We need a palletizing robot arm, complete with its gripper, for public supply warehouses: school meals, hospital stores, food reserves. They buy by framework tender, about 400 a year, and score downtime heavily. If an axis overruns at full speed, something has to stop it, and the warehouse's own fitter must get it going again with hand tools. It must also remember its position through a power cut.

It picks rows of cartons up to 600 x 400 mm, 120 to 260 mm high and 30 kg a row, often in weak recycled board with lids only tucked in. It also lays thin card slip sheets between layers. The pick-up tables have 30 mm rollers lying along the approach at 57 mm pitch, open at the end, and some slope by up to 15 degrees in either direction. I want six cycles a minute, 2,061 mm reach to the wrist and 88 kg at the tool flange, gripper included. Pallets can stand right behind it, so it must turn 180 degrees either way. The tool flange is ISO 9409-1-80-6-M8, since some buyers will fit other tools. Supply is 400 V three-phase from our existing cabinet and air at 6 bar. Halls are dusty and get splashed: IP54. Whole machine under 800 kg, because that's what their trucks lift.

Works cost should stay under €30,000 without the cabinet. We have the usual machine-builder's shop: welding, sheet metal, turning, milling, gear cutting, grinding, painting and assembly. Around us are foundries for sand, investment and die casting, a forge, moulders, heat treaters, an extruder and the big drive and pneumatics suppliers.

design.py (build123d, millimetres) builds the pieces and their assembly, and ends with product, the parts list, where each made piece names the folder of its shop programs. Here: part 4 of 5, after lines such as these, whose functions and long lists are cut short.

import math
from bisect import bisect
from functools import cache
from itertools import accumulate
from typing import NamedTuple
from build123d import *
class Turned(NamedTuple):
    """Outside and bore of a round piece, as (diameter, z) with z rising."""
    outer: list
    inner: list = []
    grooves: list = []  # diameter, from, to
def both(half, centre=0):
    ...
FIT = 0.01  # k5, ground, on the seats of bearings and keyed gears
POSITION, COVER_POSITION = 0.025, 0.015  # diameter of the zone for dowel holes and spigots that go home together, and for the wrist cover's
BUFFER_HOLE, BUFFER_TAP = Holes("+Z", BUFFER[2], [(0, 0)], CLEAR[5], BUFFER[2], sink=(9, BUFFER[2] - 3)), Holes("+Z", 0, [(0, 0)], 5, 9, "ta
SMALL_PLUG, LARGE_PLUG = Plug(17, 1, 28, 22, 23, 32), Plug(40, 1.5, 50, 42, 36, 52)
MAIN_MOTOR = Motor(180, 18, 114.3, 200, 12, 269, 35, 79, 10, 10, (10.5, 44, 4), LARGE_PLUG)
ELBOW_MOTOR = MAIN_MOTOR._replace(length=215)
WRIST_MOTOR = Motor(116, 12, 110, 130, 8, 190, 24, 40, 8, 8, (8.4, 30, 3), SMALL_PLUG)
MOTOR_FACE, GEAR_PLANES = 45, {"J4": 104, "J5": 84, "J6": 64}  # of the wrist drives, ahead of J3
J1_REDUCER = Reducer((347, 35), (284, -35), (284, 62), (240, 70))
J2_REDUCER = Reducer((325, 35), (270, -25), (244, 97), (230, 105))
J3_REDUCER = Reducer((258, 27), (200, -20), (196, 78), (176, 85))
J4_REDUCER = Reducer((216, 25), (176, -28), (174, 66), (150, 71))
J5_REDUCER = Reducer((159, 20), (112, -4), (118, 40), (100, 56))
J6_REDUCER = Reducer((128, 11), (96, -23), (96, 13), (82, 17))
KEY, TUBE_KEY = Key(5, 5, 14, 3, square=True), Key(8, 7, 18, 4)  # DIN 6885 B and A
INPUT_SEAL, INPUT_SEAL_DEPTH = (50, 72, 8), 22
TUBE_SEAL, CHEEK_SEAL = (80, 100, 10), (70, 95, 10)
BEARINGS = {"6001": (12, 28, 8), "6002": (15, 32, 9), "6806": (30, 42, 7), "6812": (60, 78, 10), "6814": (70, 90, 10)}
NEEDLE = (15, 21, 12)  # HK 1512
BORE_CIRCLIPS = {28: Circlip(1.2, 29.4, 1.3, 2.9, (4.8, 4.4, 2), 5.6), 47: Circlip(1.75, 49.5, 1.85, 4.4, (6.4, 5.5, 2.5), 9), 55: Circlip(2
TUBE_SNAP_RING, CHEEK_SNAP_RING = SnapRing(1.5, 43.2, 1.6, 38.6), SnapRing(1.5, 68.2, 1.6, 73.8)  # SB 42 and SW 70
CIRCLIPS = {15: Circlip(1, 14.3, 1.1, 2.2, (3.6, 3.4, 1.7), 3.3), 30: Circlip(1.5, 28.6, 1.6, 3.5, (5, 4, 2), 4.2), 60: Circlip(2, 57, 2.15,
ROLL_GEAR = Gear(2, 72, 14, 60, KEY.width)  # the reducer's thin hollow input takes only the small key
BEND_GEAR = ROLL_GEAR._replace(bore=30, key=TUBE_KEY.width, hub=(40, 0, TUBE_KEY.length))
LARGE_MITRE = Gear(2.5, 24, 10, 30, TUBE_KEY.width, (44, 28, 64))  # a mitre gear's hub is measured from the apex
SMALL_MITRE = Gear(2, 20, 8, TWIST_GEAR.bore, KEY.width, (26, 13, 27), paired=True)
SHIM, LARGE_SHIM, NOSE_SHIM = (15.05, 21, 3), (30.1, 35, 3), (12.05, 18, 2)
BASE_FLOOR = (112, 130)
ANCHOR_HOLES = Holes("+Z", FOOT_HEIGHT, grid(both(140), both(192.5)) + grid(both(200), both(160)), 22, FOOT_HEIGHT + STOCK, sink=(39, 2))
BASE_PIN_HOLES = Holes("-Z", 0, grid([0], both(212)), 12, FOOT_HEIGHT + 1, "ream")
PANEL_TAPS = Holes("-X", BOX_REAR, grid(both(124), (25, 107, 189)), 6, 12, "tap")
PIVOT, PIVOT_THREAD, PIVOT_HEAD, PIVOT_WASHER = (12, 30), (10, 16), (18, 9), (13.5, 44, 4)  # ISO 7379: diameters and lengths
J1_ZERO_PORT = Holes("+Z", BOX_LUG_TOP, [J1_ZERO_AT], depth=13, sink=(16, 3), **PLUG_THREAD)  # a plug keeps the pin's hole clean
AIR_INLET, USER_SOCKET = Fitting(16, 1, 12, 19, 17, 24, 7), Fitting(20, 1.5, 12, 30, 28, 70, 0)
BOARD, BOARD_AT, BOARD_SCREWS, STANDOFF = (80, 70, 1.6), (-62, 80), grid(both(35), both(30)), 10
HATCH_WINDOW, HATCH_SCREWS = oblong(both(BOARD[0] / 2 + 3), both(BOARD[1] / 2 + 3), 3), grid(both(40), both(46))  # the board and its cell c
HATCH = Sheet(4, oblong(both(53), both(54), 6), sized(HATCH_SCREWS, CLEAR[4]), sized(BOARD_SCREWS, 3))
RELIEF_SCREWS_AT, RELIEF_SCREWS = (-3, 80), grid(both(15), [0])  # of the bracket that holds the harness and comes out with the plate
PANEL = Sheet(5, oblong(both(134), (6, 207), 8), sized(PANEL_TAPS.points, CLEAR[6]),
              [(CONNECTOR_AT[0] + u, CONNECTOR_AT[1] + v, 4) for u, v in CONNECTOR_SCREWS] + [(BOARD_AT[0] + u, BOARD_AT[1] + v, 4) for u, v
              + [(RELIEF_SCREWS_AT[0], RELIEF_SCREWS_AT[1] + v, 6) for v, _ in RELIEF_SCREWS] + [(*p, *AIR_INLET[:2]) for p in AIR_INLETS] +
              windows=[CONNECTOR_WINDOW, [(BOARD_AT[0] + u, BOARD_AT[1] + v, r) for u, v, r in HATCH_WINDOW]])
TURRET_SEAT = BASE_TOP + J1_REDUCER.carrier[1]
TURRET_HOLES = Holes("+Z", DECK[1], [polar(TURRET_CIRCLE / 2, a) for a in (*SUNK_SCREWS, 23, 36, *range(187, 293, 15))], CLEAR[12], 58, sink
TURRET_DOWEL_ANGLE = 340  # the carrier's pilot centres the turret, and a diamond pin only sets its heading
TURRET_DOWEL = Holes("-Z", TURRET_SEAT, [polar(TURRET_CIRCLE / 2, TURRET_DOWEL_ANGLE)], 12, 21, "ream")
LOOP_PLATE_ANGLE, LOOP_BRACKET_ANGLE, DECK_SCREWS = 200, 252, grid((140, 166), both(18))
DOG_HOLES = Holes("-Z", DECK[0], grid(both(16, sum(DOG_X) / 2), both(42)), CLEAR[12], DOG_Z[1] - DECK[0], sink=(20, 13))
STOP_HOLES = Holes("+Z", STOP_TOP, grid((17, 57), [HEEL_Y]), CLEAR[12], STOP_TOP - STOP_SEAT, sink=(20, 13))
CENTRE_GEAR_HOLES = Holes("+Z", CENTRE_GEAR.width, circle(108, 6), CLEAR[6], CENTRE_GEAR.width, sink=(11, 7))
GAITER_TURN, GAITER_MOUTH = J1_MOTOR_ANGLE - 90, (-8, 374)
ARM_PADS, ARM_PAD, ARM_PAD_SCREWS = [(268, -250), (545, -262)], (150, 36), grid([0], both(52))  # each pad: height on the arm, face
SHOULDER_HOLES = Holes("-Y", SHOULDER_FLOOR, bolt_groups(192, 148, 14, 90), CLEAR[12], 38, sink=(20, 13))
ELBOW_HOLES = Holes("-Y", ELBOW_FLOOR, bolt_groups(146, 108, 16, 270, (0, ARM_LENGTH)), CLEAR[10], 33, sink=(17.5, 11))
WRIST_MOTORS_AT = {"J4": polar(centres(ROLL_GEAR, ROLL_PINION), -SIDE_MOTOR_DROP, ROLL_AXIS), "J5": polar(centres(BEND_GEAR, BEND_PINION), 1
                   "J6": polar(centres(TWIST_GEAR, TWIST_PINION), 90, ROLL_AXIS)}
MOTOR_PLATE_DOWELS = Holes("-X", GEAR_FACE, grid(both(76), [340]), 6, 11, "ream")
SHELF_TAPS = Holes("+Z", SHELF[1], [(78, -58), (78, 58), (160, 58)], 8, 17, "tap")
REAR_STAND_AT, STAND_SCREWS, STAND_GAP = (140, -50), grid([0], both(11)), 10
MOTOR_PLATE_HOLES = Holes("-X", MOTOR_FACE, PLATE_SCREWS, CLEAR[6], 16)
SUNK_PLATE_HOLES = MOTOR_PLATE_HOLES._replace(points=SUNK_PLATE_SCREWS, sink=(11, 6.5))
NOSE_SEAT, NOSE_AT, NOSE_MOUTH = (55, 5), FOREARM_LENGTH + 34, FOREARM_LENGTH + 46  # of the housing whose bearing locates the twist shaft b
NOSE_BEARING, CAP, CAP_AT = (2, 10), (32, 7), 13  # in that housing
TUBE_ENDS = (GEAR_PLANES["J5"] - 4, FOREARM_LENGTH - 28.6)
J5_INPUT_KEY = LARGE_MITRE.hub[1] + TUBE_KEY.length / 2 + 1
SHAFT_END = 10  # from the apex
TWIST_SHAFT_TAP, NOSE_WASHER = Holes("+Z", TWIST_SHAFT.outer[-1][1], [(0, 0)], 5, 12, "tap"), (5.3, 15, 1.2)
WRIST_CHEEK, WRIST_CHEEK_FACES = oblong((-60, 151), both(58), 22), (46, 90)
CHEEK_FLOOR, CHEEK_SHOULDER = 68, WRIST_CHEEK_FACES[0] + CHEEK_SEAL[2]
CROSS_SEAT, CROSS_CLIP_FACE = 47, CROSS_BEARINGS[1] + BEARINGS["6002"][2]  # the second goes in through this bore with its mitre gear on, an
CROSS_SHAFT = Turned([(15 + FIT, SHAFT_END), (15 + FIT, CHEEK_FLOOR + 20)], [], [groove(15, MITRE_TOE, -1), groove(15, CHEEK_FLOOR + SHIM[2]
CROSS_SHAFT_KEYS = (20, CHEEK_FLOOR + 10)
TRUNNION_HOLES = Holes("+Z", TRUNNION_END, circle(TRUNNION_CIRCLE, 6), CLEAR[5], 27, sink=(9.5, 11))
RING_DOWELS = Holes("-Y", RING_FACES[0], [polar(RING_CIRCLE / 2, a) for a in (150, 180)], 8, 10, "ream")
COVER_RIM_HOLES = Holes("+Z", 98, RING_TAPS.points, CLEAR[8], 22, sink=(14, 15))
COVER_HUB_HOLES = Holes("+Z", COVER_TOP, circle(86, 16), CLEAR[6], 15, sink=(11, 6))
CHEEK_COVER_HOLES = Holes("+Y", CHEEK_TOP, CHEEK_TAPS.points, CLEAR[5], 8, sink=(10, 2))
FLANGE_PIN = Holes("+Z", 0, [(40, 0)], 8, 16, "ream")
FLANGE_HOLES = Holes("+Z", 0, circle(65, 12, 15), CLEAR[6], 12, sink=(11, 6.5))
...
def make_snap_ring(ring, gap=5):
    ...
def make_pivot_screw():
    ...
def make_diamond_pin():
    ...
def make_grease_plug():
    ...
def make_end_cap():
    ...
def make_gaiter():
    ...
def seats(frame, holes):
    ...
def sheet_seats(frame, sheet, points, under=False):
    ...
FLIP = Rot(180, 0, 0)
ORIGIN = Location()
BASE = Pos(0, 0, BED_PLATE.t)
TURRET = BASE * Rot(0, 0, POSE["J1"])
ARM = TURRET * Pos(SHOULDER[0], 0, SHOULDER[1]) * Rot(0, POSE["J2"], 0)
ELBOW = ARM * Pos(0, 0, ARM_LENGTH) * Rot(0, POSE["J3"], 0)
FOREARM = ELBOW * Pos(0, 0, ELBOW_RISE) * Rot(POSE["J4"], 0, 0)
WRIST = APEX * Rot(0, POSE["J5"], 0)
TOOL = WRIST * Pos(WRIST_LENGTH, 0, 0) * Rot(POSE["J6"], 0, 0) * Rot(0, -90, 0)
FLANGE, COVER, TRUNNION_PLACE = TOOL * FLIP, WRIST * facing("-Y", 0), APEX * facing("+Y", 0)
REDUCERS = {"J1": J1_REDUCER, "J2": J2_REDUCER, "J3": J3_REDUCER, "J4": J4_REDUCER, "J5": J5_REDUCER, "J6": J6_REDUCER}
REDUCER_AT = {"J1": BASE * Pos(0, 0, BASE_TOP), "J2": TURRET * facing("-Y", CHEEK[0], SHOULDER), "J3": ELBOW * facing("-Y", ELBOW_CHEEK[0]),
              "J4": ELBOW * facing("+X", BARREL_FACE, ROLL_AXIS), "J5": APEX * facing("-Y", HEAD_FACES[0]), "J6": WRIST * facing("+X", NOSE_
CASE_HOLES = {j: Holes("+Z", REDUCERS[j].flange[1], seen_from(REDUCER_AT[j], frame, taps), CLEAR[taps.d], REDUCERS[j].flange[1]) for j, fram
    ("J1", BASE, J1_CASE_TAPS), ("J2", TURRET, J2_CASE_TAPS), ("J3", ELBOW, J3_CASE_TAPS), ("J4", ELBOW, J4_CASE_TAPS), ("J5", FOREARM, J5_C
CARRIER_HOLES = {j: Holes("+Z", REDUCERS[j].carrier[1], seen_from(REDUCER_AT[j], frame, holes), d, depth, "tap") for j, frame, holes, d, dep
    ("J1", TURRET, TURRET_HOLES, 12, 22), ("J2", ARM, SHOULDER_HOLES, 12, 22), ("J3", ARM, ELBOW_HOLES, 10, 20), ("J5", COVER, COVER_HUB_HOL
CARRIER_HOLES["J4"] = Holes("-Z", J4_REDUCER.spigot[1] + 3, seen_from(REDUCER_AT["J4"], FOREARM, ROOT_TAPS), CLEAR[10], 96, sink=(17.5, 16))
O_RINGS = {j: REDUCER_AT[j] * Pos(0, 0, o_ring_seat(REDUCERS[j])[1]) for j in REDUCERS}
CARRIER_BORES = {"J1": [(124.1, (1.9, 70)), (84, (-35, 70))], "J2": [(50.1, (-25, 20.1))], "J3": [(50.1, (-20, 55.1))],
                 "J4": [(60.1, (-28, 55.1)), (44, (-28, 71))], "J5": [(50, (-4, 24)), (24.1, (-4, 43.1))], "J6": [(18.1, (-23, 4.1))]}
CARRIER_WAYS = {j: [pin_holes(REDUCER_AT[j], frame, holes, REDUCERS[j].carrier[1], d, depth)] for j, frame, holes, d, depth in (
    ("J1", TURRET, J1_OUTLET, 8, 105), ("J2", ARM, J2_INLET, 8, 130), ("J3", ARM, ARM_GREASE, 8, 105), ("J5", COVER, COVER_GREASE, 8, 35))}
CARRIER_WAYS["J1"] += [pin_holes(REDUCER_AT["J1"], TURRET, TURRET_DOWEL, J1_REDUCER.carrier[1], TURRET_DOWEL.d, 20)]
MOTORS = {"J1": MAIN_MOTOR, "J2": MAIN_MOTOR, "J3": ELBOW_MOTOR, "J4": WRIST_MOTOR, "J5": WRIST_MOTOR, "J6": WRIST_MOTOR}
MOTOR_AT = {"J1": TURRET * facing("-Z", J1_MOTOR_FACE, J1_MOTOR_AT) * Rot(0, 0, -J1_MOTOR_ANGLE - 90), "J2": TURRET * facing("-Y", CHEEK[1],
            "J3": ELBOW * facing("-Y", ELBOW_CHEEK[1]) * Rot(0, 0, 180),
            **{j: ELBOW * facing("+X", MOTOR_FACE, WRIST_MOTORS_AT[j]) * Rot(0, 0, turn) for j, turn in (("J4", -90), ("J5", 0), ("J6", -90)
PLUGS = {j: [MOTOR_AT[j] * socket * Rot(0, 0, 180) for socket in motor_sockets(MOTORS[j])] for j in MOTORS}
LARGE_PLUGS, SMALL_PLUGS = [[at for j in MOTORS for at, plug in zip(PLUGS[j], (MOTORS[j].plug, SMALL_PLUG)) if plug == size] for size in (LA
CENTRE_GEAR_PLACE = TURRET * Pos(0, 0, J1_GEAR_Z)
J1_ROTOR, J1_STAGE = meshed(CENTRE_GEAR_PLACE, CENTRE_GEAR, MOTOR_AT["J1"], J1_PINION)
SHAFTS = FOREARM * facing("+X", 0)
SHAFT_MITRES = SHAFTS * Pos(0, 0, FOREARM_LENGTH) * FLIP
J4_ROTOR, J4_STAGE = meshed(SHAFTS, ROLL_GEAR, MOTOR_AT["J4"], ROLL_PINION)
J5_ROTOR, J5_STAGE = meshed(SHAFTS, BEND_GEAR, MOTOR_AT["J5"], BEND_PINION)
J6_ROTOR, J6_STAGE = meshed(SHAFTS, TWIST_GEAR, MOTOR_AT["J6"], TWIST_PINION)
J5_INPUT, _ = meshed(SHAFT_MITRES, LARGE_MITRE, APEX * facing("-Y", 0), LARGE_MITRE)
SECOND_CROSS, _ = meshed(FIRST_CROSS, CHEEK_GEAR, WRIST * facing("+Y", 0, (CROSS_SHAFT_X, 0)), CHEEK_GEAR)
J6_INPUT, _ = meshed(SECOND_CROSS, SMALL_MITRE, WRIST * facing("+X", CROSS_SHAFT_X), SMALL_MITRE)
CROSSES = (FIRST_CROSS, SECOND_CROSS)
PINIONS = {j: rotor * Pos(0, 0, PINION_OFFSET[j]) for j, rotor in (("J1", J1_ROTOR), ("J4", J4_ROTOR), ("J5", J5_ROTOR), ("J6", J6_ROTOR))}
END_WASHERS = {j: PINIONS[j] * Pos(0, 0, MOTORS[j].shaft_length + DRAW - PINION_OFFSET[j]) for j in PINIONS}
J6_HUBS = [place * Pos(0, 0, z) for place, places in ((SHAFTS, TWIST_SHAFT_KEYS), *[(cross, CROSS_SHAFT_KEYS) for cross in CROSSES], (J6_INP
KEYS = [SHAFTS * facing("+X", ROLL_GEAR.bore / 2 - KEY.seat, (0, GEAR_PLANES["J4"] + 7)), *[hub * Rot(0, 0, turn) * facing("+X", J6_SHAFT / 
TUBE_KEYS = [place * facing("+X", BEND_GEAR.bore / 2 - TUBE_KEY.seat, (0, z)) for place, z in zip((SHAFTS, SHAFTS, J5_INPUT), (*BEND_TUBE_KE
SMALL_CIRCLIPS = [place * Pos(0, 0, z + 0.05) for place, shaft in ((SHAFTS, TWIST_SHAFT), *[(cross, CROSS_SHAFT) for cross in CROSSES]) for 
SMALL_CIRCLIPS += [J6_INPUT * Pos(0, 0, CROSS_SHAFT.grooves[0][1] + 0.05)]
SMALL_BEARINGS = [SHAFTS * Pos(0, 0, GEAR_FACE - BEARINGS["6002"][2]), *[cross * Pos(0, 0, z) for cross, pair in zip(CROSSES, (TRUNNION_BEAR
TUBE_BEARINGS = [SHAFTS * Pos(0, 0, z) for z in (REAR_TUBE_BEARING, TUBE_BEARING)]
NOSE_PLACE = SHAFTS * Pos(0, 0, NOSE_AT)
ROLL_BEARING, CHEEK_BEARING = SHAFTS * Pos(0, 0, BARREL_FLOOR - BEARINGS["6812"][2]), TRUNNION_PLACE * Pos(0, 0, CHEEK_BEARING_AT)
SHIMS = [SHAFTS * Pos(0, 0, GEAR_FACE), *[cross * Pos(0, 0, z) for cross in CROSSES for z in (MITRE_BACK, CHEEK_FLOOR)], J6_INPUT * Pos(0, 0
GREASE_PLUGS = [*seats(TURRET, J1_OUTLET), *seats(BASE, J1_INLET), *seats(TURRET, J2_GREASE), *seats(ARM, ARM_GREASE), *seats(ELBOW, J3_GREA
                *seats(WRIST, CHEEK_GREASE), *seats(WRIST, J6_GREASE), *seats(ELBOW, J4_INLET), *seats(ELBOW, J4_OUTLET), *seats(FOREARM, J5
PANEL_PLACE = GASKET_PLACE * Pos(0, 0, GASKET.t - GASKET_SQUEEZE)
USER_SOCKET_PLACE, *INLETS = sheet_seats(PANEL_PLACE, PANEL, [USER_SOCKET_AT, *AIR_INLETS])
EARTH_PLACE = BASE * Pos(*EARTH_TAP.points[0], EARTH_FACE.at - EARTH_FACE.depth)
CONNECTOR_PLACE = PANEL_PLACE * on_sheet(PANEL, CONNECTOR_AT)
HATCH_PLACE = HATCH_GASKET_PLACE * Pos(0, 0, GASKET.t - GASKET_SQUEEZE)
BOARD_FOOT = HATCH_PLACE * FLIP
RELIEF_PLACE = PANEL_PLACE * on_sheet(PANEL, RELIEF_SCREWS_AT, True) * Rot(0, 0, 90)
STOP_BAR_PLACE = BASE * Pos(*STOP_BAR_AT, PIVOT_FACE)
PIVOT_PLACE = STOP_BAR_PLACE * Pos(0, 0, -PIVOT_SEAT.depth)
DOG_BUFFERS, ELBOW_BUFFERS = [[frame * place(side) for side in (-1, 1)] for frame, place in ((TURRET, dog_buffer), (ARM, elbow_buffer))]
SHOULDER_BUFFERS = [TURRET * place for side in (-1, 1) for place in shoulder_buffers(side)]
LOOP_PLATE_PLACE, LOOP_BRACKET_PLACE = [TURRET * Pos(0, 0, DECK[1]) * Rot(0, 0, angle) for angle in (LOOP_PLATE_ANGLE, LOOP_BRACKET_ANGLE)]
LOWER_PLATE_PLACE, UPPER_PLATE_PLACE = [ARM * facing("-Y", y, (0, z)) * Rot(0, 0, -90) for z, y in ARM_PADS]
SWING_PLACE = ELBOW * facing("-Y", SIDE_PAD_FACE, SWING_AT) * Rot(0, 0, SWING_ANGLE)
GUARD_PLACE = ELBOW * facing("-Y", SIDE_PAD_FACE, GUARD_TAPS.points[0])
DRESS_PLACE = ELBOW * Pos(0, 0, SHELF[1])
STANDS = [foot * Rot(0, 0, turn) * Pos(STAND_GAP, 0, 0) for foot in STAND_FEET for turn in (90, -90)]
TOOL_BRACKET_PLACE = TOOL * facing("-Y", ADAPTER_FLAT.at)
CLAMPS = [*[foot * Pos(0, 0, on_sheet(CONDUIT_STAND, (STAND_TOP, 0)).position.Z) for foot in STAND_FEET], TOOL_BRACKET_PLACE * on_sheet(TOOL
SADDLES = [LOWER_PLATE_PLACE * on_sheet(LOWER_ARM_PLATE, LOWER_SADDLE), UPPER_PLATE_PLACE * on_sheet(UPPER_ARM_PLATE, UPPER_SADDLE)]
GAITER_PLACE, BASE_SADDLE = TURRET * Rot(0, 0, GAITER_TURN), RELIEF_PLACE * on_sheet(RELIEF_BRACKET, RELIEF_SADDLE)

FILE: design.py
CLAMP_NUTS = [at * Pos(0, 0, -CLAMP_FOOT - sheet.t) * FLIP for clamp, sheet in zip(CLAMPS, (CONDUIT_STAND, CONDUIT_STAND, TOOL_BRACKET)) for at in seats(clamp, CLAMP_HOLES)]
CLIPS = [LOOP_PLATE_PLACE * on_sheet(LOOP_PLATE, LOOP_CLIP), LOOP_BRACKET_PLACE * on_sheet(LOOP_BRACKET, BRACKET_CLIP) * Rot(0, 0, 180), SWING_PLACE * on_sheet(SWING_BRACKET, SWING_CLIP) * Rot(0, 0, 180)]

RAILS = [TOOL * Pos(RAIL_X, y, TOP[0] + GUIDE_SEAT) * FLIP for y in both(RAIL_Y)]
CARRIAGES = [TOOL * Pos(x, y, TOP[0] + GUIDE_SEAT) * FLIP for y in both(RAIL_Y) for x in CARRIAGES_X]
DRIVER_PLACE = TOOL * Pos(SLIDER_X, 0, SLIDER_FACE) * FLIP
PADS = [TOOL * Pos(PAD_AT[0], 0, 0) * Rot(0, 0, turn) * Pos(0, PAD_AT[1], 0) for turn in (180, 0)]
MOUNTS = [pad * Pos(0, -PAD_AT[1], 0) for pad in PADS]
TRAYS = [pad * Pos(0, 0, PAD_PLATE_Z[0] - TRAY.t) for pad in PADS]
BLOCKS = [TOOL * Pos(LEG_X, 0, 0) * Rot(0, 0, turn) * Pos(0, LEG_Y, 0) for turn in (180, 0)]
STRIPPER_PLACE = TOOL * Plane(origin=(STRIPPER_X, 0, TOP[0]), x_dir=(0, 0, -1), z_dir=(1, 0, 0)).location
CUPS = [*[TOOL * Pos(REAR_CUP_X, 0, CUP_Z) * Rot(0, 0, turn) * Pos(0, -LEG_Y - LEG_T / 2 - CUP_AXIS, 0) for turn in (0, 180)], TOOL * Pos(STRIPPER_X - CUP_AXIS, 0, CUP_Z) * Rot(0, 0, -90)]
LARGE_FITTINGS = [*seats(PADS[0], PAD_PORTS[1]), *seats(PADS[1], PAD_PORTS[0]), *seats(TOOL, FORK_PORTS)]
SMALL_FITTINGS = [at for cup, side in zip(CUPS, (0, 1, 0)) for at in seats(cup, CUP_PORTS[side])]
CARTON_SENSOR_PLACE = STRIPPER_PLACE * on_sheet(STRIPPER, CARTON_SENSOR_AT, True)
CHAIN_BRACKETS = [TOOL * Pos(x, CHAIN_FOOT_Y, z) * Rot(0, turn, 0) * Rot(0, 0, 90) for x, z, turn in zip(CHAIN_ENDS_X, (TOP[1], SLED[0]), (0, 180))]
CHAIN_ENDS = [bracket * on_sheet(CHAIN_BRACKET, CHAIN_END_AT, True) * Rot(0, 0, 90) for bracket in CHAIN_BRACKETS]
VALVE_PLATE_PLACE = TOOL * Pos(0, 0, TOP[1])
VALVES, MODULE = [VALVE_PLATE_PLACE * Pos(*at, VALVE_PLATE.t) for at in (VALVES_AT, MODULE_AT)]

BLUE, BLACK, ZINC, DARK = "#0a4fc0 paint", "black paint", "zinc steel", "blackened steel"
SCREWS = {  # ISO 4762, class 12.9 on the reducers and stops and 8.8 elsewhere, all set with thread locker: thread, length, finish, body, seats
    "Anchor bolt": (20, 60, DARK, "base", [at * Pos(0, 0, 3) for at in seats(BASE, ANCHOR_HOLES)]),

    "Earth screw": (8, 16, ZINC, "base", [EARTH_PLACE * Pos(0, 0, 1)]),
    "Relief screw": (6, 12, ZINC, "base", sheet_seats(RELIEF_PLACE, RELIEF_BRACKET, RELIEF_SCREWS)),
    "Base clip screw": (5, 8, ZINC, "base", seats(BASE_SADDLE, SADDLE_HOLES)),
    "J1 pinion screw": (10, 25, DARK, "J1 rotor", [END_WASHERS["J1"] * Pos(0, 0, MAIN_MOTOR.washer[2])]),
    **{f"{j} pinion screw": (10, 45, DARK, f"{j} rotor", seats(MOTOR_AT[j], INPUT_GEAR_HOLE)) for j in ("J2", "J3")},
    **{f"{j} pinion screw": (8, 20, DARK, f"{j} rotor", [END_WASHERS[j] * Pos(0, 0, WRIST_MOTOR.washer[2])]) for j in GEAR_PLANES},
    "J1 case screw": (12, 55, BLUE, "base", seats(REDUCER_AT["J1"], CASE_HOLES["J1"])),
    "Connector plate screw": (6, 16, ZINC, "base", sheet_seats(PANEL_PLACE, PANEL, PANEL_TAPS.points)),
    "Connector screw": (4, 10, ZINC, "base", seats(CONNECTOR_PLACE, CONNECTOR_HOLES)),
    "Hatch screw": (4, 12, ZINC, "base", sheet_seats(HATCH_PLACE, HATCH, HATCH_SCREWS)),
    "Board screw": (3, 6, ZINC, "base", [BOARD_FOOT * Pos(*at, STANDOFF + BOARD[2]) for at in BOARD_SCREWS]),
    "Centre gear screw": (6, 25, DARK, "J1 input", seats(CENTRE_GEAR_PLACE, CENTRE_GEAR_HOLES)),
    "Turret screw": (12, 70, BLUE, "turret", seats(TURRET, TURRET_HOLES)),
    "J1 motor screw": (12, 35, ZINC, "turret", seats(MOTOR_AT["J1"], motor_holes(MAIN_MOTOR))),
    "J2 motor screw": (12, 35, ZINC, "turret", seats(MOTOR_AT["J2"], motor_holes(MAIN_MOTOR))),
    "J2 case screw": (12, 55, BLUE, "turret", seats(REDUCER_AT["J2"], CASE_HOLES["J2"])),
    "Dog screw": (12, 25, DARK, "turret", seats(TURRET, DOG_HOLES)),
    "Dog buffer screw": (5, 10, ZINC, "turret", [at for buffer in DOG_BUFFERS for at in seats(buffer, BUFFER_HOLE)]),
    "Stop block screw": (12, 60, DARK, "turret", seats(TURRET, STOP_HOLES)),
    "Buffer screw": (5, 10, ZINC, "turret", [at for buffer in SHOULDER_BUFFERS for at in seats(buffer, BUFFER_HOLE)]),
    "Loop screw": (8, 16, ZINC, "turret", sheet_seats(LOOP_PLATE_PLACE, LOOP_PLATE, DECK_SCREWS) + sheet_seats(LOOP_BRACKET_PLACE, LOOP_BRACKET, DECK_SCREWS)),
    "Loop clip screw": (5, 8, ZINC, "turret", [at for clip in CLIPS[:2] for at in seats(clip, CLIP_HOLE)]),
    "Shoulder screw": (12, 40, BLUE, "lower arm", seats(ARM, SHOULDER_HOLES)),
    "Elbow screw": (10, 35, BLUE, "lower arm", seats(ARM, ELBOW_HOLES)),
    "Elbow buffer screw": (5, 10, ZINC, "lower arm", [at for buffer in ELBOW_BUFFERS for at in seats(buffer, BUFFER_HOLE)]),
    "Harness plate screw": (8, 16, ZINC, "lower arm", sheet_seats(LOWER_PLATE_PLACE, LOWER_ARM_PLATE, ARM_PAD_SCREWS) + sheet_seats(UPPER_PLATE_PLACE, UPPER_ARM_PLATE, ARM_PAD_SCREWS)),
    "Saddle screw": (5, 8, ZINC, "lower arm", [at for saddle in SADDLES for at in seats(saddle, SADDLE_HOLES)]),
    "J3 case screw": (10, 55, BLUE, "elbow", seats(REDUCER_AT["J3"], CASE_HOLES["J3"])),
    "J3 motor screw": (12, 40, ZINC, "elbow", seats(MOTOR_AT["J3"], motor_holes(ELBOW_MOTOR))),
    "J4 case screw": (8, 45, BLUE, "elbow", seats(REDUCER_AT["J4"], CASE_HOLES["J4"])),
    "Motor plate screw": (6, 30, ZINC, "elbow", seats(ELBOW, MOTOR_PLATE_HOLES)),
    "Sunk plate screw": (6, 25, ZINC, "elbow", seats(ELBOW, SUNK_PLATE_HOLES)),
    "Wrist motor screw": (8, 25, ZINC, "elbow", [at for j in WRIST_MOTORS_AT for at in seats(MOTOR_AT[j], motor_holes(WRIST_MOTOR))]),
    "Bracket screw": (8, 16, ZINC, "elbow", sheet_seats(SWING_PLACE, SWING_BRACKET, SWING_SCREWS) + sheet_seats(GUARD_PLACE, GUARD, GUARD.holes)),
    "Swing clip screw": (5, 8, ZINC, "elbow", seats(CLIPS[2], CLIP_HOLE)),
    "Dress plate screw": (8, 20, ZINC, "elbow", sheet_seats(DRESS_PLACE, DRESS_PLATE, SHELF_TAPS.points)),
    "Guide screw": (5, 12, ZINC, "elbow", sheet_seats(DRESS_PLACE, DRESS_PLATE, GUIDE_HOLES, True)),
    "Rear stand screw": (6, 12, ZINC, "elbow", [at for stand in STANDS[:2] for at in sheet_seats(stand, CONDUIT_STAND, STAND_SCREWS)]),
    "Rear clamp screw": (8, 35, ZINC, "elbow", seats(CLAMPS[0], CLAMP_HOLES)),
    "Forearm screw": (10, 100, DARK, "forearm", seats(REDUCER_AT["J4"], CARRIER_HOLES["J4"])),
    "J5 case screw": (6, 35, DARK, "forearm", seats(REDUCER_AT["J5"], CASE_HOLES["J5"])),
    "Trunnion screw": (5, 25, DARK, "forearm", seats(TRUNNION_PLACE, TRUNNION_HOLES)),
    "Twist shaft screw": (5, 12, DARK, "twist shaft", [NOSE_PLACE * Pos(0, 0, NOSE_BEARING[1] + NOSE_WASHER[2])]),
    "Stand screw": (6, 16, ZINC, "forearm", [at for stand in STANDS[2:] for at in sheet_seats(stand, CONDUIT_STAND, STAND_SCREWS)]),
    "Front clamp screw": (8, 35, ZINC, "forearm", seats(CLAMPS[1], CLAMP_HOLES)),
    "Cover rim screw": (8, 25, BLUE, "wrist", seats(COVER, COVER_RIM_HOLES)),
    "Cover hub screw": (6, 20, BLUE, "wrist", seats(COVER, COVER_HUB_HOLES)),
    "Cheek screw": (5, 16, BLUE, "wrist", seats(WRIST, CHEEK_COVER_HOLES)),
    "J6 case screw": (6, 30, DARK, "wrist", seats(REDUCER_AT["J6"], CASE_HOLES["J6"])),
    "Flange screw": (6, 16, DARK, "tool", seats(FLANGE, FLANGE_HOLES)),
    "Adapter screw": (8, 25, DARK, "tool", [at * Pos(0, 0, -ADAPTER_SPOTS.depth) for at in seats(TOOL, ADAPTER_SPOTS)]),
    "Top plate screw": (8, 25, ZINC, "tool", [at * Pos(0, 0, FOOT_HOLES.depth) for at in seats(TOOL, ADAPTER_TAPS)]),
    "Mount screw": (8, 30, ZINC, "tool", seats(TOOL, TOP_MOUNT_HOLES)),
    "Pad cylinder screw": (6, 55, DARK, "tool", [at for pad in PADS for at in seats(pad, PAD_HOLES)]),
    "Rail screw": (5, 20, DARK, "tool", [at for rail in RAILS for at in seats(rail, RAIL_SCREWS)]),
    "Fork cylinder screw": (5, 25, ZINC, "tool", seats(TOOL, FORK_CYLINDER_HOLES)),
    "Stripper screw": (8, 20, ZINC, "tool", [TOOL * Pos(*at, TOP[0] - STRIPPER.t) * FLIP for at in STRIPPER_SCREWS]),
    "Valve plate screw": (5, 10, ZINC, "tool", sheet_seats(VALVE_PLATE_PLACE, VALVE_PLATE, VALVE_PLATE_TAPS.points)),
    "Valve screw": (5, 30, ZINC, "tool", seats(VALVES, VALVE_HOLES)),
    "Module screw": (5, 20, ZINC, "tool", seats(MODULE, MODULE_HOLES)),
    "Conduit bracket screw": (8, 16, ZINC, "tool", sheet_seats(TOOL_BRACKET_PLACE, TOOL_BRACKET, ADAPTER_SIDE_TAPS.points)),
    "Tool clamp screw": (8, 35, ZINC, "tool", seats(CLAMPS[2], CLAMP_HOLES)),
    "Front cup screw": (4, 40, ZINC, "tool", seats(CUPS[2], CUP_HOLES)),
    **{f"{end} chain screw": (5, 12, ZINC, body, sheet_seats(bracket, CHAIN_BRACKET, CHAIN_FOOT_SCREWS) + seats(place, CHAIN_END_HOLES))
       for end, body, bracket, place in zip(("Standing", "Moving"), ("tool", "fork"), CHAIN_BRACKETS, CHAIN_ENDS)},
    "Carriage screw": (5, 12, ZINC, "fork", seats(TOOL, SLED_HOLES)),
    "Driver screw": (5, 12, ZINC, "fork", sheet_seats(DRIVER_PLACE, DRIVER, SLIDER_SCREWS)),
    "Block screw": (8, 60, ZINC, "fork", [at for corner in BLOCKS for at in seats(corner, BLOCK_HOLES)]),
    "Leg screw": (8, 30, ZINC, "fork", [at * Pos(0, 0, LEG_T) for corner in BLOCKS for at in seats(corner, BLOCK_TAPS)]),
    "Crossbar screw": (8, 45, ZINC, "fork", seats(TOOL, CROSSBAR_HOLES)),
    "Tine screw": (8, 25, ZINC, "fork", [at * Pos(0, 0, -TINE_HEAD_SEATS.depth) for at in seats(TOOL, TINE_HEAD_SEATS)]),
    "Rear cup screw": (4, 40, ZINC, "fork", seats(CUPS[0], CUP_HOLES) + seats(CUPS[1], CUP_HOLES._replace(points=[(-u, z) for u, z in CUP_SCREWS]))),
    "Right tray screw": (6, 12, ZINC, "right pad", sheet_seats(TRAYS[0], TRAY, TRAY_SCREWS, True)),
    "Left tray screw": (6, 12, ZINC, "left pad", sheet_seats(TRAYS[1], TRAY, TRAY_SCREWS, True)),
}


def copies(piece, places):
    return [place * piece for place in places]


def screws(name):
    return copies(make_screw(*SCREWS[name][:2]), SCREWS[name][4])


# ---------------------------------------------------------------- words of the product
def named(name, *numbers):
    return [f"{name}-{k}" for k in numbers or range(1, len(SCREWS[name][4]) + 1)]


def where(frame, at=(0, 0, 0)):
    return [round(v, 4) for v in (frame * Pos(at)).position]


def along(frame, way="+Z"):
    return [round(v, 7) for v in (frame * Pos(vector(way) if isinstance(way, str) else way)).position - frame.position]


def made(name, material, finish):
    return {name: {"folder": name.lower().replace(" ", "_"), "material": material, "finish": finish}}


def bought(what, material, finish, grams, *threads):
    return {"bought": what, "material": material, "finish": finish, "grams": grams, "threads": list(threads)}


def thread(place, d, pitch, length, male=False):
    return {"male": male, "d": d, "pitch": pitch, "from": where(place), "to": where(place, (0, 0, length))}


def stud(fitting):
    return thread(ORIGIN, fitting.thread, fitting.pitch, -fitting.depth, True)


def tapped(*groups):
    return [thread(at, holes.d, holes.pitch, -holes.depth) for holes in groups for at in seats(ORIGIN, holes) if holes.kind in ("tap", "port")]


def put(names, frame, way, travel):
    return {"put": [names] if isinstance(names, str) else names, "from": along(frame, way), "travel": travel}


def led(name, frame, *moves):
    return {"put": [name], "path": [along(frame, move) for move in moves]}


def drive_in(*names, clear=20):
    """One step for each direction in which these screws go in."""
    ways = {}
    for name in names:
        for copy, seat in zip(named(name), SCREWS[name][4]):
            ways.setdefault((name, *[round(v, 3) for v in along(seat)]), put([], seat, "+Z", SCREWS[name][1] + clear))["put"].append(copy)
    return list(ways.values())


def plug_in(name, places, first=1, travel=12):
    return [put(f"{name}-{k}", place, "+Z", travel) for k, place in enumerate(places, first)]


def key_pairs(*numbers):
    """These keys of the J6 train, each with the one opposite."""
    return named("Key", *[k + more for k in numbers for more in (0, len(J6_HUBS))])


def keys_in(k):
    return [put(name, KEYS[k - 1], way, 10) for name, way in zip(key_pairs(k), ("+Z", "-Z"))]


def reducer_steps(j):
    """Only the hollow reducers come with their inputs built in. Those of J2 and J3 go on the motors; those of J5 and J6 take their mitre gears on the bench."""
    unit = [f"{j} reducer case-1", f"{j} reducer carrier-1"] + [f"{j} reducer input-1"] * (j in ("J1", "J4"))
    return [{"put": unit}, put(f"{j} O-ring-1", REDUCER_AT[j], "-Z", 150)]


def motor_group(j, size, k, *fitted):
    return {"group": f"{j} motor", "steps": [{"put": [f"{size} motor-{k}", f"{size} rotor-{k}"]}, *[put(name, MOTOR_AT[j], "+Z", 90) for name in fitted], *drive_in(f"{j} pinion screw")]}


def cross_groups(k, housing):
    """A cross shaft takes its mitre gear and first bearing on the bench. A split plate behind the gear presses that bearing into the housing by its outer ring;
    the second is pressed by both rings at once, with the housing and the shaft's end both on the anvil."""
    cross, bearings = CROSSES[k - 1], [[f"Bearing 6002 {ring}-{n}" for ring in ("inner", "outer")] for n in (2 * k, 2 * k + 1)]
    fitted = [put(["Bearing 6814 inner-1", "Bearing 6814 outer-1"], cross, "-Z", 40), put("Cheek snap ring-1", cross, "-Z", 40)] if k == 1 else []
    return [{"group": f"cross shaft {k}", "steps": [{"put": [f"Cross shaft-{k}"]}, put(f"Circlip 15-{2 * k + 3}", cross, "-Z", 10), *keys_in(2 * k + 2),
                                                    put(f"Small mitre gear-{k + 1}", cross, "+Z", 80), put(f"Support ring-{2 * k}", cross, "+Z", 80), put(bearings[0], cross, "+Z", 80)]},
            {"group": f"cross drive {k}", "steps": [{"put": [housing]}, *fitted, put(f"@cross shaft {k}", cross, "-Z", 70), put(bearings[1], cross, "+Z", 40),
                                                    *[put(name, cross, "+Z", 30) for name in ["Gear spacer-1"] * (k - 1) + [f"Support ring-{2 * k + 1}"]], *keys_in(2 * k + 3)]}]


def located(dowels, *spigot, zone=POSITION):
    """The position tolerance of a piece's dowel holes, and of its spigot or recess, by a point on its skin."""
    holes = [{"at": where(seat, (0, 0, -dowels.d / 2)), "position": zone} for seat in seats(ORIGIN, dowels)]
    return {"features": holes + [{"at": list(at), "position": POSITION} for at in spigot]}


def pressed(name, *others):
    return [[name, other, "press"] for other in others]


def on(body, frame, *points):
    return [(body, (frame * Pos(p)).position) for p in points]


def headings(stops):
    legs = [(b[1] - a[1]).normalized() for a, b in zip(stops, stops[1:])]
    return [(a + b).normalized() for a, b in zip(legs[:1] + legs, legs + legs[-1:])]


def beside(stops, offset):
    """The way of one lead of a bundle."""
    out, side = [], Vector(0, 1, 0)
    for (body, at), way in zip(stops, headings(stops)):
        side = (side - way * side.dot(way)).normalized()
        out.append((body, at + side * offset[0] + way.cross(side) * offset[1]))
    return out


def cable(d, finish, *runs):
    stops = [stop for run in runs for stop in run]
    return {"d": d, "finish": finish, "through": [[body, [round(v, 1) for v in at], [round(v, 3) for v in way]] for (body, at), way in zip(stops, headings(stops))]}


def through(body, clip, *offsets):
    return on(body, clip, *[(CLIP_EYE[0], y, CLIP_EYE[1]) for y in offsets])


# ---------------------------------------------------------------- ways of cables and hoses
RISER = [*on("base", BASE, (-262, -14, 80)), *on("base", BASE_SADDLE, *[(x, 0, HARNESS / 2 + 1) for x in (-30, 10)]), *on("base", BASE, (-75, 0, 59), (-22, 0, 81), (0, 0, 135)),
         *on("turret", GAITER_PLACE, (0, 0, 300), (-20, -5, 355), (-75, *GAITER_MOUTH), (-125, *GAITER_MOUTH))]
SLEEVE = [*on("turret", TURRET, (-165, -62, 366), (-225, -45, 342)), *through("turret", CLIPS[0], -28, -10, 10, 28), *on("turret", TURRET, (-225, -195, 328), (-172, -252, 345)),
          *through("turret", CLIPS[1], 10, -10), *on("turret", TURRET, (35, -295, 410)),
          *on("lower arm", ARM, (-80, -305, -69), (-18, -305, -43), (8, -305, 64)), *on("lower arm", SADDLES[0], (0, 0, HARNESS / 2 + 1)), *on("lower arm", SADDLES[1], (0, 0, HARNESS / 2 + 1)),
          *on("lower arm", ARM, (-13, -312, 502), (-46, -347, 624), (-50, -387, 759), (0, -393, 845), (71, -367, 856), (152, -318, 836)),  # its outward bow is the slack for J3
          *through("elbow", CLIPS[2], 10, -10),
          *on("elbow", ELBOW, (246, -292, 158), (277, -238, 218), (275, -180, 275), (240, -125, 327), (178, -70, 350), (134, -10, 354), (132, 80, 352))]
SLEEVE_TIES = (0, -7, -4, -2)
CONDUIT_WAY = [*on("elbow", CLAMPS[0], (-22, 0, CLAMP_HEIGHT), (30, 0, CLAMP_HEIGHT)), *on("forearm", FOREARM, (325, -35, 412), (558, -12, 348)),
               *on("forearm", CLAMPS[1], (-25, 0, CLAMP_HEIGHT), (25, 0, CLAMP_HEIGHT)), *on("forearm", FOREARM, (940, -10, 242), (1052, -50, 200)),
               *on("tool", TOOL, (120, -120, 308), (105, -185, 253), (50, -220, 185), (-38, -215, 125), (-118, -156, 82)), *on("tool", CLAMPS[2], (-40, 0, CLAMP_HEIGHT), (-22, 0, CLAMP_HEIGHT), (22, 0, CLAMP_HEIGHT))]
SERVICE_LOOP = [(114, 104, 425), (114, 40, 430), (88, 0, 430), (48, 10, 430), (48, 58, 432), (90, 66, 440), (103, 28, 444), (75, -8, 458)]  # of the fieldbus lead, on the dress plate
BATTERY_LOOP = [(5, 24, 72), (-22, 22, 108), (-28, -20, 126), (-8, -52, 122), (35, -50, 108)]  # its slack lets the hatch come 150 mm out
CHAIN_WAY = [*on("tool", TOOL, (-150, 235, -100), (-190, 235, -100), (-337, 235, -108), (-486, 235, -120), (-568, 235, -150), (-591, 235, -203), (-565, 235, -249)),
             *on("fork", TOOL, (-520, 235, -265), (-485, 235, -266), (-445, 235, -266))]

MOTOR_LEADS = {  # power, then encoder: diameter, place in the bundle, way from the bundle to the plug
    "J1": [(17, (-8.5, 0), [(-165, -85, 420), (-222, -35, 540), (-229, -22, 635), (-209, 20, 668)]), (5, (19.5, -3), [(-150, -85, 425), (-205, -10, 560), (-180, 45, 680), (-142, 78, 686)])],
    "J2": [(17, (8.5, 0), [(-185, -65, 395), (-235, 40, 420), (-225, 190, 420), (-100, 325, 412), (60, 370, 404), (128, 345, 404)]),
           (5, (19.5, 3), [(-180, -65, 410), (-228, 40, 436), (-218, 190, 440), (-100, 320, 455), (70, 385, 473), (134, 362, 473)])],
    "J3": [(13, (0, 12.5), [(110, 150, 335), (60, 200, 270), (-30, 240, 150), (-115, 258, 55), (-135, 235, 10)]),
           (5, (-19.5, 3), [(112, 146, 328), (64, 205, 262), (-10, 255, 140), (-55, 275, 45), (-66, 260, 8)])],
    "J4": [(10, (12, 13.5), [(92, 150, 340), (20, 185, 305), (-120, 191, 268), (-163, 191, 235)]), (5, (-19.5, -3), [(90, 146, 332), (10, 172, 300), (-170, 167, 256), (-212, 167, 228)])],
    "J5": [(10, (-12, 13.5), [(90, 144, 350), (-20, 135, 370), (-140, 120, 340), (-185, 50, 275), (-190, -40, 285), (-170, -90, 292)]),
           (5, (-16, -8.5), [(90, 140, 344), (-20, 140, 360), (-150, 125, 300), (-190, 40, 225), (-222, -40, 235), (-218, -90, 262)])],
    "J6": [(10, (0, -10.5), [(90, 140, 360), (-20, 125, 385), (-125, 100, 385), (-162, 94, 352)]), (5, (16, -8.5), [(90, 136, 366), (-20, 118, 394), (-170, 85, 375), (-210, 70, 345)])],
}
VALVE_PORTS = [[(VALVES_AT[0] + x, VALVES_AT[1] + y) for x in both(16)] for y in VALVE_STATIONS]
SENSOR_PORTS = [(MODULE_AT[0], MODULE_AT[1] + y) for y in MODULE_PORTS]
RUBBER, AIR, GREY, ORANGE = "black rubber", "#1f62c4 plastic", "grey plastic", "#f07818 plastic"


def motor_leads():
    for k, (j, leads) in enumerate(MOTOR_LEADS.items()):
        body, frame, way = ("turret", TURRET, RISER) if k < 2 else ("elbow", ELBOW, RISER + SLEEVE)
        for (d, offset, tail), socket, plug in zip(leads, PLUGS[j], (MOTORS[j].plug, SMALL_PLUG)):
            start = on("base", CONNECTOR_PLACE, *[(-offset[0] * spread, offset[1] * spread, z) for spread, z in ((0.7, -12), (1, -45))])
            yield cable(d, RUBBER, start, beside(way, offset), on(body, frame, *tail), on(body, socket, (plug.reach + 30, 0, plug.rise), (plug.reach, 0, plug.rise)))


def tool_leads():
    for inlet, s, (x, y) in zip(INLETS, (-1, 1), SUPPLY_PORTS):
        yield cable(8, AIR, on("base", inlet, (0, 0, -AIR_INLET.depth), (0, 0, -42)), beside(RISER + SLEEVE, (9 * s, -13)),
                    on("elbow", ELBOW * Pos(0, 4.5 * s, 0), (90, 140, 374), (-50, 112, 396), (-140, 70, 392), (-173, 32, 440), (-152, 30, 494), (-106, 30, 550), (-60, 30, 592), (-12, 25, 609), (55, -25, 628)),
                    beside(CONDUIT_WAY, (5 * s, 0)), on("tool", TOOL * Pos(8 * s, 0, 0), (-178, -132, -75), (-218, -146, -115)), on("tool", VALVES, (x, y - 26, PORT_HEIGHT), (x, y, PORT_HEIGHT)))
    yield cable(7, GREY, on("base", USER_SOCKET_PLACE, (0, 0, -USER_SOCKET.depth), (0, 0, -42), (55, -85, -100)), beside(RISER + SLEEVE, (0, -19)),
                on("elbow", ELBOW, (125, 125, 385), *SERVICE_LOOP, (48, -25, 495), (50, -35, 545), (72, -45, 608)), beside(CONDUIT_WAY, (0, -9)),
                on("tool", TOOL, (-185, -113, -58), (-270, -90, -48)), port(SENSOR_PORTS[0], -108)[::-1])


def port(at, z=-80):
    return on("tool", TOOL, (*at, z), (*at, z + 22))


def into(body, place, fitting):
    return on(body, place, (0, 0, fitting.length + 20), (0, 0, fitting.length))


def to_fork(side, lane, out=5):
    """Through the cable chain and round the rear of the legs, to a rear cup."""
    shift, crossing = TOOL * Pos(7 * lane, 0, 7 * lane), [(-500, 190, -310), (-506, 130, -268), (-500, -120, -255)] * (side < 0)
    return [*on("tool", shift * Pos(0, (out - 1) * side, 0), (-130, 165, -85), (-92, 205, -100), (-115, 233, -102)), *beside(CHAIN_WAY, (out * side, 8 * lane)),
            *on("fork", shift * Pos(0, out * side, 0), (-418, 236, -292), (-440, 234, -326), *crossing, (-502, side * 205, -325))]


def down_stripper(lane, side=1):
    """Through a grommet, and close behind the stripper plate, where the carriage plate stops short."""
    x, y = HOSE_HOLES.points[1]
    return on("tool", TOOL * Pos(0, side * (y - 8 * lane), 0), (x, 0, -118), (x + 27, 0, TOP[1]), *[(STRIPPER_X - 5, 0, z) for z in (SLED[1] + 5, SLED[0] - 10, -310, -330)])


def pigtail(body, side, cup):
    """One turn of a vacuum hose, which pays out the cup's stroke."""
    return [*on(body, cup, (0, -28, 170), (0, -29, 70), (-35, -31, 35), (-70, -34, 70), (-35, -37, 105), (0, -38, 70)), *on(f"{side} cup", cup, (0, -38, 8), (0, -32, CUP_BARB[1] + 4), (0, *CUP_BARB))]


def gripper_hoses():
    sweep = [(-232, -85, -62), (-206, -145, -92), (-160, -192, -100)]
    for k in (0, 1):
        shift, x = TOOL * Pos(7 * k, 0, 7 * k), FORK_PORTS.points[k][0]
        yield cable(6, RUBBER, port(VALVE_PORTS[0][k]), on("tool", shift, *sweep, (-102, -199, -100)), into("tool", LARGE_FITTINGS[k], LARGE_FITTING))
        yield cable(6, RUBBER, port(VALVE_PORTS[1][k]), on("tool", shift * Pos(-4, 8, 8), *sweep, (-115, -160, -105)), on("tool", TOOL, (x, -112, -128), (x, -98, -165)), into("tool", LARGE_FITTINGS[4 + k], LARGE_FITTING))
        yield cable(6, RUBBER, port(VALVE_PORTS[2][k]), on("tool", shift, (-190, 45, -55)), down_stripper(k),
                    on("tool", CUPS[2], (8 * k - 86, 10, CUP_PORTS[0].points[k][1] + 35)), into("tool", SMALL_FITTINGS[4 + k], SMALL_FITTING))
        yield cable(6, RUBBER, port(VALVE_PORTS[3][k]), on("tool", shift, (-200, 85, -45), (-110, 150, -85)), into("tool", LARGE_FITTINGS[2 + k], LARGE_FITTING))
        for cup, side in enumerate((-1, 1)):
            yield cable(6, GREY, port(VALVE_PORTS[4 + cup][k]), on("tool", shift, (-215, 135 + 4 * side, -52)), to_fork(side, k),
                        on("fork", shift, (-534, side * 208, -385)), into("fork", SMALL_FITTINGS[2 * cup + k], SMALL_FITTING))
    front, right, left = [on("tool", VALVES, (x, y, PORT_HEIGHT), (x + 22, y + 2, PORT_HEIGHT + 2)) for x, y in VACUUM_PORTS]
    yield cable(6, RUBBER, front, down_stripper(2), on("tool", CUPS[2], (-48, -4, 190)), pigtail("tool", "front", CUPS[2]))
    yield cable(6, RUBBER, right, to_fork(-1, -1), pigtail("fork", "right", CUPS[0]))
    yield cable(6, RUBBER, left, to_fork(1, -1), pigtail("fork", "left", CUPS[1]))


def switch_pair(feed, body, frame, *ways):
    """A port's lead divides, and each branch goes through a plug to the reed switch at one end of a cylinder."""
    yield cable(4, GREY, feed)
    for way in ways:
        yield cable(4, "#6f93b8 plastic", feed[-1:], on(body, frame, *way))
        yield cable(11, ORANGE, on(body, frame, *way[:2]))


def sensor_leads():
    _, right_pad, fork, carton, front_cup, right_cup, left_cup, left_pad, valves = [port(at, -108) for at in SENSOR_PORTS]
    face = PAD_AT[1] + PAD_BODY[1] / 2
    yield cable(5, GREY, valves, on("tool", TOOL, (-305, 150, -85), (-268, 190, -120), (-250, 171, -142), (-250, 146, -142)))
    yield cable(4, GREY, carton, on("tool", TOOL, (-270, -30, -40), (-190, -45, -60)), down_stripper(1, -1), on("tool", TOOL, (-130, -85, -510)), into("tool", CARTON_SENSOR_PLACE, CARTON_SENSOR))
    yield from switch_pair(fork + on("tool", TOOL, (-350, -45, -80), (-362, -90, -130), (-362, -90, -172), (-362, -70, -184)), "tool", TOOL,
                           *[[(-362 + way * x, y, -184) for x, y in ((15, -52), (40, -48), (reach - 15, -44), (reach, -32))] for way, reach in ((-1, 80), (1, 235))])
    yield from switch_pair(front_cup + on("tool", TOOL, (-270, 45, -40), (-180, 80, -55)) + down_stripper(-1), "tool", TOOL,
                           *[[(x, 60, -360), (x, 50, -385), (x, 40, z + 14), (x, CUP_BODY[0] / 2, z)] for x, z in ((-78, -426), (-100, -526))])
    for side, pad, cup in ((-1, right_pad, right_cup), (1, left_pad, left_cup)):
        pad_ways = ([(40, 8, -148), (64, 10, -156), (115, 17, -146), (143, 17, -89), (135, 17, -30), (112, 12, 5), (104, 0, 10)],
                    [(36, 8, -118), (58, 9, -104), (80, 14, -120), (80, 12, -190), (80, 0, -208)])
        yield from switch_pair(pad + on("tool", TOOL, (-290, side * 120, -75), (-170, side * 198, -115), (-26, side * 210, -115)), "tool", TOOL,
                               *[[(x, side * (face + y), z) for x, y, z in way] for way in pad_ways])
        cup_ways = [(-505, -360), (-513, -388), (-524, -450), (-515, -515), (-470, -526)], [(-490, -368), (-492, -396), (-486, -422), (-470, -426)]
        yield from switch_pair(cup + on("tool", TOOL, (-270, 115 + 6 * side, -42), (-215, 140 + 6 * side, -44)) + to_fork(side, 0, 11), "fork", TOOL,
                               *[[(x, side * 215, z) for x, z in way] for way in cup_ways])


def bands():
    """The ties on the harness, the wraps beside the arm's saddles, and the links of the cable chain."""
    for k in SLEEVE_TIES:
        (body, at), way = SLEEVE[k], headings(SLEEVE)[k]
        yield cable(HARNESS + 2, "black plastic", [(body, at + way * edge) for edge in both(2.5)])
    for saddle in SADDLES:
        yield cable(HARNESS + 4, RUBBER, on("lower arm", saddle, *[(x, 0, HARNESS / 2 + 3) for x in (-62, -28)]))
    chain = Edge.make_spline([at for _, at in CHAIN_WAY[1:-1]])
    links = round(chain.length / CHAIN_PITCH)
    for k in range(links):
        yield cable(CHAIN + 8, "black plastic", [("fork" if k >= links - 2 else "tool", chain @ ((k + part) / links)) for part in (0.12, 0.88)])


if __name__ == "__main__":
    case = {j: make_reducer_case(REDUCERS[j], CASE_HOLES[j]) for j in REDUCERS}
    carrier = {j: make_reducer_carrier(REDUCERS[j], CARRIER_BORES[j], CARRIER_HOLES[j], *CARRIER_WAYS.get(j, [])) for j in REDUCERS}
    assembly = Compound(children=[
        ORIGIN * make_bed_plate(),  # Bed plate-1
        BASE * make_base(),  # Base-1
        TURRET * make_turret(),  # Turret-1
        ARM * make_lower_arm(),  # Lower arm-1
        ELBOW * make_elbow_housing(),  # Elbow housing-1
        ELBOW * make_motor_plate(),  # Motor plate-1
        FOREARM * make_forearm(),  # Forearm-1
        WRIST * make_wrist_body(),  # Wrist body-1
        COVER * make_wrist_cover(),  # Wrist cover-1
        WRIST * make_cheek_cover(),  # Cheek cover-1
        FLANGE * make_tool_flange(),  # Tool flange-1
        REDUCER_AT["J1"] * case["J1"],  # J1 reducer case-1
        REDUCER_AT["J1"] * carrier["J1"],  # J1 reducer carrier-1
        O_RINGS["J1"] * make_o_ring(J1_REDUCER),  # J1 O-ring-1
        REDUCER_AT["J2"] * case["J2"],  # J2 reducer case-1
        REDUCER_AT["J2"] * carrier["J2"],  # J2 reducer carrier-1
        O_RINGS["J2"] * make_o_ring(J2_REDUCER),  # J2 O-ring-1
        REDUCER_AT["J3"] * case["J3"],  # J3 reducer case-1
        REDUCER_AT["J3"] * carrier["J3"],  # J3 reducer carrier-1
        O_RINGS["J3"] * make_o_ring(J3_REDUCER),  # J3 O-ring-1
        REDUCER_AT["J4"] * case["J4"],  # J4 reducer case-1
        REDUCER_AT["J4"] * carrier["J4"],  # J4 reducer carrier-1
        O_RINGS["J4"] * make_o_ring(J4_REDUCER),  # J4 O-ring-1
        REDUCER_AT["J5"] * case["J5"],  # J5 reducer case-1
        REDUCER_AT["J5"] * carrier["J5"],  # J5 reducer carrier-1
        O_RINGS["J5"] * make_o_ring(J5_REDUCER),  # J5 O-ring-1
        REDUCER_AT["J6"] * case["J6"],  # J6 reducer case-1
        REDUCER_AT["J6"] * carrier["J6"],  # J6 reducer carrier-1
        O_RINGS["J6"] * make_o_ring(J6_REDUCER),  # J6 O-ring-1
        CENTRE_GEAR_PLACE * make_j1_input(),  # J1 reducer input-1
        MOTOR_AT["J2"] * make_input_gear(),  # J2 reducer input-1
        MOTOR_AT["J3"] * make_input_gear(),  # J3 reducer input-1
        SHAFTS * make_j4_input(),  # J4 reducer input-1
        J5_INPUT * make_mitre_input(LARGE_MITRE, TUBE_KEY, J5_INPUT_KEY, 24, (LARGE_MITRE.hub[1], 90)),  # J5 reducer input-1
        J6_INPUT * make_mitre_input(SMALL_MITRE, KEY, CROSS_SHAFT_KEYS[0], 18, (SHAFT_END, 58), CROSS_SHAFT.grooves[:1]),  # J6 reducer input-1
        *copies(make_motor_case(MAIN_MOTOR), [MOTOR_AT["J1"], MOTOR_AT["J2"]]),  # Main motor
        *copies(make_motor_rotor(MAIN_MOTOR), [J1_ROTOR, MOTOR_AT["J2"]]),  # Main rotor
        MOTOR_AT["J3"] * make_motor_case(ELBOW_MOTOR),  # Elbow motor-1
        MOTOR_AT["J3"] * make_motor_rotor(ELBOW_MOTOR),  # Elbow rotor-1
        *copies(make_motor_case(WRIST_MOTOR), [MOTOR_AT[j] for j in WRIST_MOTORS_AT]),  # Wrist motor
        *copies(make_motor_rotor(WRIST_MOTOR), [J4_ROTOR, J5_ROTOR, J6_ROTOR]),  # Wrist rotor
        *copies(make_motor_plug(LARGE_PLUG), LARGE_PLUGS),  # Large motor plug
        *copies(make_motor_plug(SMALL_PLUG), SMALL_PLUGS),  # Motor plug
        CENTRE_GEAR_PLACE * make_centre_gear(),  # Centre gear-1
        PINIONS["J1"] * make_j1_pinion(),  # J1 pinion-1
        SHAFTS * Pos(0, 0, GEAR_PLANES["J4"]) * make_roll_gear(),  # Roll gear-1
        SHAFTS * Pos(0, 0, GEAR_PLANES["J5"]) * make_bend_gear(),  # Bend gear-1
        SHAFTS * Pos(0, 0, GEAR_PLANES["J6"]) * make_twist_gear(),  # Twist gear-1
        PINIONS["J4"] * make_roll_pinion(),  # Roll pinion-1
        PINIONS["J5"] * make_bend_pinion(),  # Bend pinion-1
        PINIONS["J6"] * make_twist_pinion(),  # Twist pinion-1
        END_WASHERS["J1"] * make_ring(*MAIN_MOTOR.washer),  # Large end washer-1
        *copies(make_ring(*WRIST_MOTOR.washer), [END_WASHERS[j] for j in GEAR_PLANES]),  # End washer
        SHAFTS * Pos(0, 0, GEAR_PLANES["J4"] + ROLL_GEAR.width) * make_roll_spacer(),  # Roll spacer-1
        SHAFTS * Pos(0, 0, GEAR_PLANES["J5"] + BEND_GEAR.hub[2]) * make_bend_spacer(),  # Bend spacer-1
        SHAFTS * Pos(0, 0, GEAR_PLANES["J4"] - CIRCLIPS[60].t) * make_circlip(CIRCLIPS[60]),  # Circlip 60-1
        SHAFTS * Pos(0, 0, GEAR_PLANES["J5"] - CIRCLIPS[30].t) * make_circlip(CIRCLIPS[30]),  # Circlip 30-1
        *copies(make_circlip(CIRCLIPS[15]), SMALL_CIRCLIPS),  # Circlip 15
        *copies(make_ring(*LARGE_SHIM), [at * Pos(0, 0, LARGE_MITRE.hub[2]) for at in (SHAFT_MITRES, J5_INPUT, SHAFT_MITRES * Pos(0, 0, LARGE_SHIM[2]))]),  # Mitre shim
        SHAFTS * make_bend_tube(),  # Bend tube-1
        SHAFTS * make_twist_shaft(),  # Twist shaft-1
        *copies(make_cross_shaft(), CROSSES),  # Cross shaft
        *copies(make_cheek_gear(), [cross * Pos(0, 0, CHEEK_FLOOR + SHIM[2]) for cross in CROSSES]),  # Cheek gear
        *copies(make_mitre_gear(LARGE_MITRE._replace(bore=LARGE_MITRE.bore - 2 * FIT)), [SHAFT_MITRES, J5_INPUT]),  # Large mitre gear
        *copies(make_mitre_gear(SMALL_MITRE), [SHAFT_MITRES, *CROSSES, J6_INPUT]),  # Small mitre gear
        *copies(make_key(KEY), KEYS),  # Key
        *copies(make_key(TUBE_KEY), TUBE_KEYS),  # Tube key
        *copies(make_ring(*SHIM), SHIMS),  # Support ring
        TRUNNION_PLACE * make_trunnion(),  # Trunnion-1
        SECOND_CROSS * make_bearing_spacer(),  # Bearing spacer-1
        SECOND_CROSS * make_gear_spacer(),  # Gear spacer-1
        SECOND_CROSS * Pos(0, 0, CROSS_CLIP_FACE + 0.05) * make_bore_circlip(BORE_CIRCLIPS[CROSS_SEAT]),  # Bore circlip-1
        TUBE_BEARINGS[1] * Pos(0, 0, BEARINGS["6806"][2] + 0.05) * make_snap_ring(TUBE_SNAP_RING),  # Tube snap ring-1
        CHEEK_BEARING * Pos(0, 0, -CHEEK_SNAP_RING.t - 0.05) * make_snap_ring(CHEEK_SNAP_RING),  # Cheek snap ring-1
        NOSE_PLACE * make_nose_housing(),  # Nose housing-1
        NOSE_PLACE * make_ring(*NOSE_SHIM),  # Nose shim-1
        NOSE_PLACE * Pos(0, 0, NOSE_BEARING[1]) * make_ring(*NOSE_WASHER),  # Nose washer-1
        NOSE_PLACE * Pos(0, 0, NOSE_BEARING[1] + 0.05) * make_bore_circlip(BORE_CIRCLIPS[28]),  # Nose bearing circlip-1
        NOSE_PLACE * Pos(0, 0, NOSE_SEAT[1] + 0.05) * make_bore_circlip(BORE_CIRCLIPS[NOSE_SEAT[0]]),  # Nose housing circlip-1
        NOSE_PLACE * Pos(0, 0, NOSE_BEARING[0]) * make_bearing_ring("6001", True),  # Bearing 6001 inner-1
        NOSE_PLACE * Pos(0, 0, NOSE_BEARING[0]) * make_bearing_ring("6001", False),  # Bearing 6001 outer-1
        *copies(make_bearing_ring("6002", True), SMALL_BEARINGS),  # Bearing 6002 inner
        *copies(make_bearing_ring("6002", False), SMALL_BEARINGS),  # Bearing 6002 outer
        *copies(make_bearing_ring("6806", True), TUBE_BEARINGS),  # Bearing 6806 inner
        *copies(make_bearing_ring("6806", False), TUBE_BEARINGS),  # Bearing 6806 outer
        ROLL_BEARING * make_bearing_ring("6812", True),  # Bearing 6812 inner-1
        ROLL_BEARING * make_bearing_ring("6812", False),  # Bearing 6812 outer-1
        CHEEK_BEARING * make_bearing_ring("6814", True),  # Bearing 6814 inner-1
        CHEEK_BEARING * make_bearing_ring("6814", False),  # Bearing 6814 outer-1
        SHAFTS * Pos(0, 0, TUBE_ENDS[1] - 13) * make_ring(NEEDLE[0] + 3 * FIT, *NEEDLE[1:]),  # Needle bearing-1
        BASE * Pos(0, 0, BASE_FLOOR[1] - 11) * make_lip_seal(*TUBE_SEAL),  # Tube seal-1

        TRUNNION_PLACE * Pos(0, 0, WRIST_CHEEK_FACES[0]) * make_lip_seal(*CHEEK_SEAL),  # Cheek seal-1
        *copies(make_lip_seal(*INPUT_SEAL), [MOTOR_AT[j] * Pos(0, 0, INPUT_SEAL_DEPTH - INPUT_SEAL[2]) for j in ("J2", "J3")]),  # Input seal
        NOSE_PLACE * Pos(0, 0, CAP_AT) * make_end_cap(),  # End cap-1
        *copies(make_grease_plug(), GREASE_PLUGS),  # Grease plug
        seats(BASE, J1_ZERO_PORT)[0] * make_grease_plug(),  # Zero hole plug-1
        *copies(turned(Turned([(6, 0), (6, 16)])), [at * Pos(0, 0, -10) for at in seats(ELBOW, MOTOR_PLATE_DOWELS)]),  # Plate dowel
        *copies(turned(Turned([(8, 0), (8, 16)])), [TOOL * Pos(*holes.points[0], holes.at - 9) for holes in (FLANGE_PIN, FOOT_DOWEL)]),  # Flange dowel
        *copies(turned(Turned([(8, 0), (8, 16)])), [at * Pos(0, 0, -RING_DOWELS.depth) for at in seats(WRIST, RING_DOWELS)]),  # Cover dowel
        TURRET * Pos(*TURRET_DOWEL.points[0], TURRET_SEAT) * Rot(0, 0, TURRET_DOWEL_ANGLE - 90) * make_diamond_pin(),  # Turret dowel-1
        seats(BASE, BASE_PIN_HOLES)[0] * Pos(0, 0, -20) * turned(Turned([(12, 0), (12, 40)])),  # Base dowel-1
        BASE * Pos(*BASE_PIN_HOLES.points[1]) * make_diamond_pin(),  # Diamond pin-1
        EARTH_PLACE * make_ring(8.4, 16, 1),  # Earth lug-1
        TURRET * make_cable_tube(),  # Cable tube-1
        GAITER_PLACE * make_gaiter(),  # Gaiter-1
        TURRET * make_stop_block(),  # Stop block-1
        *copies(make_stop_buffer(), DOG_BUFFERS + SHOULDER_BUFFERS + ELBOW_BUFFERS),  # Stop buffer
        TURRET * make_stop_dog(),  # Stop dog-1
        STOP_BAR_PLACE * make_stop_bar(),  # Stop bar-1
        PIVOT_PLACE * Pos(0, 0, PIVOT[1] - PIVOT_WASHER[2]) * make_ring(*PIVOT_WASHER),  # Stop bar washer-1
        PIVOT_PLACE * make_pivot_screw(),  # Stop bar screw-1
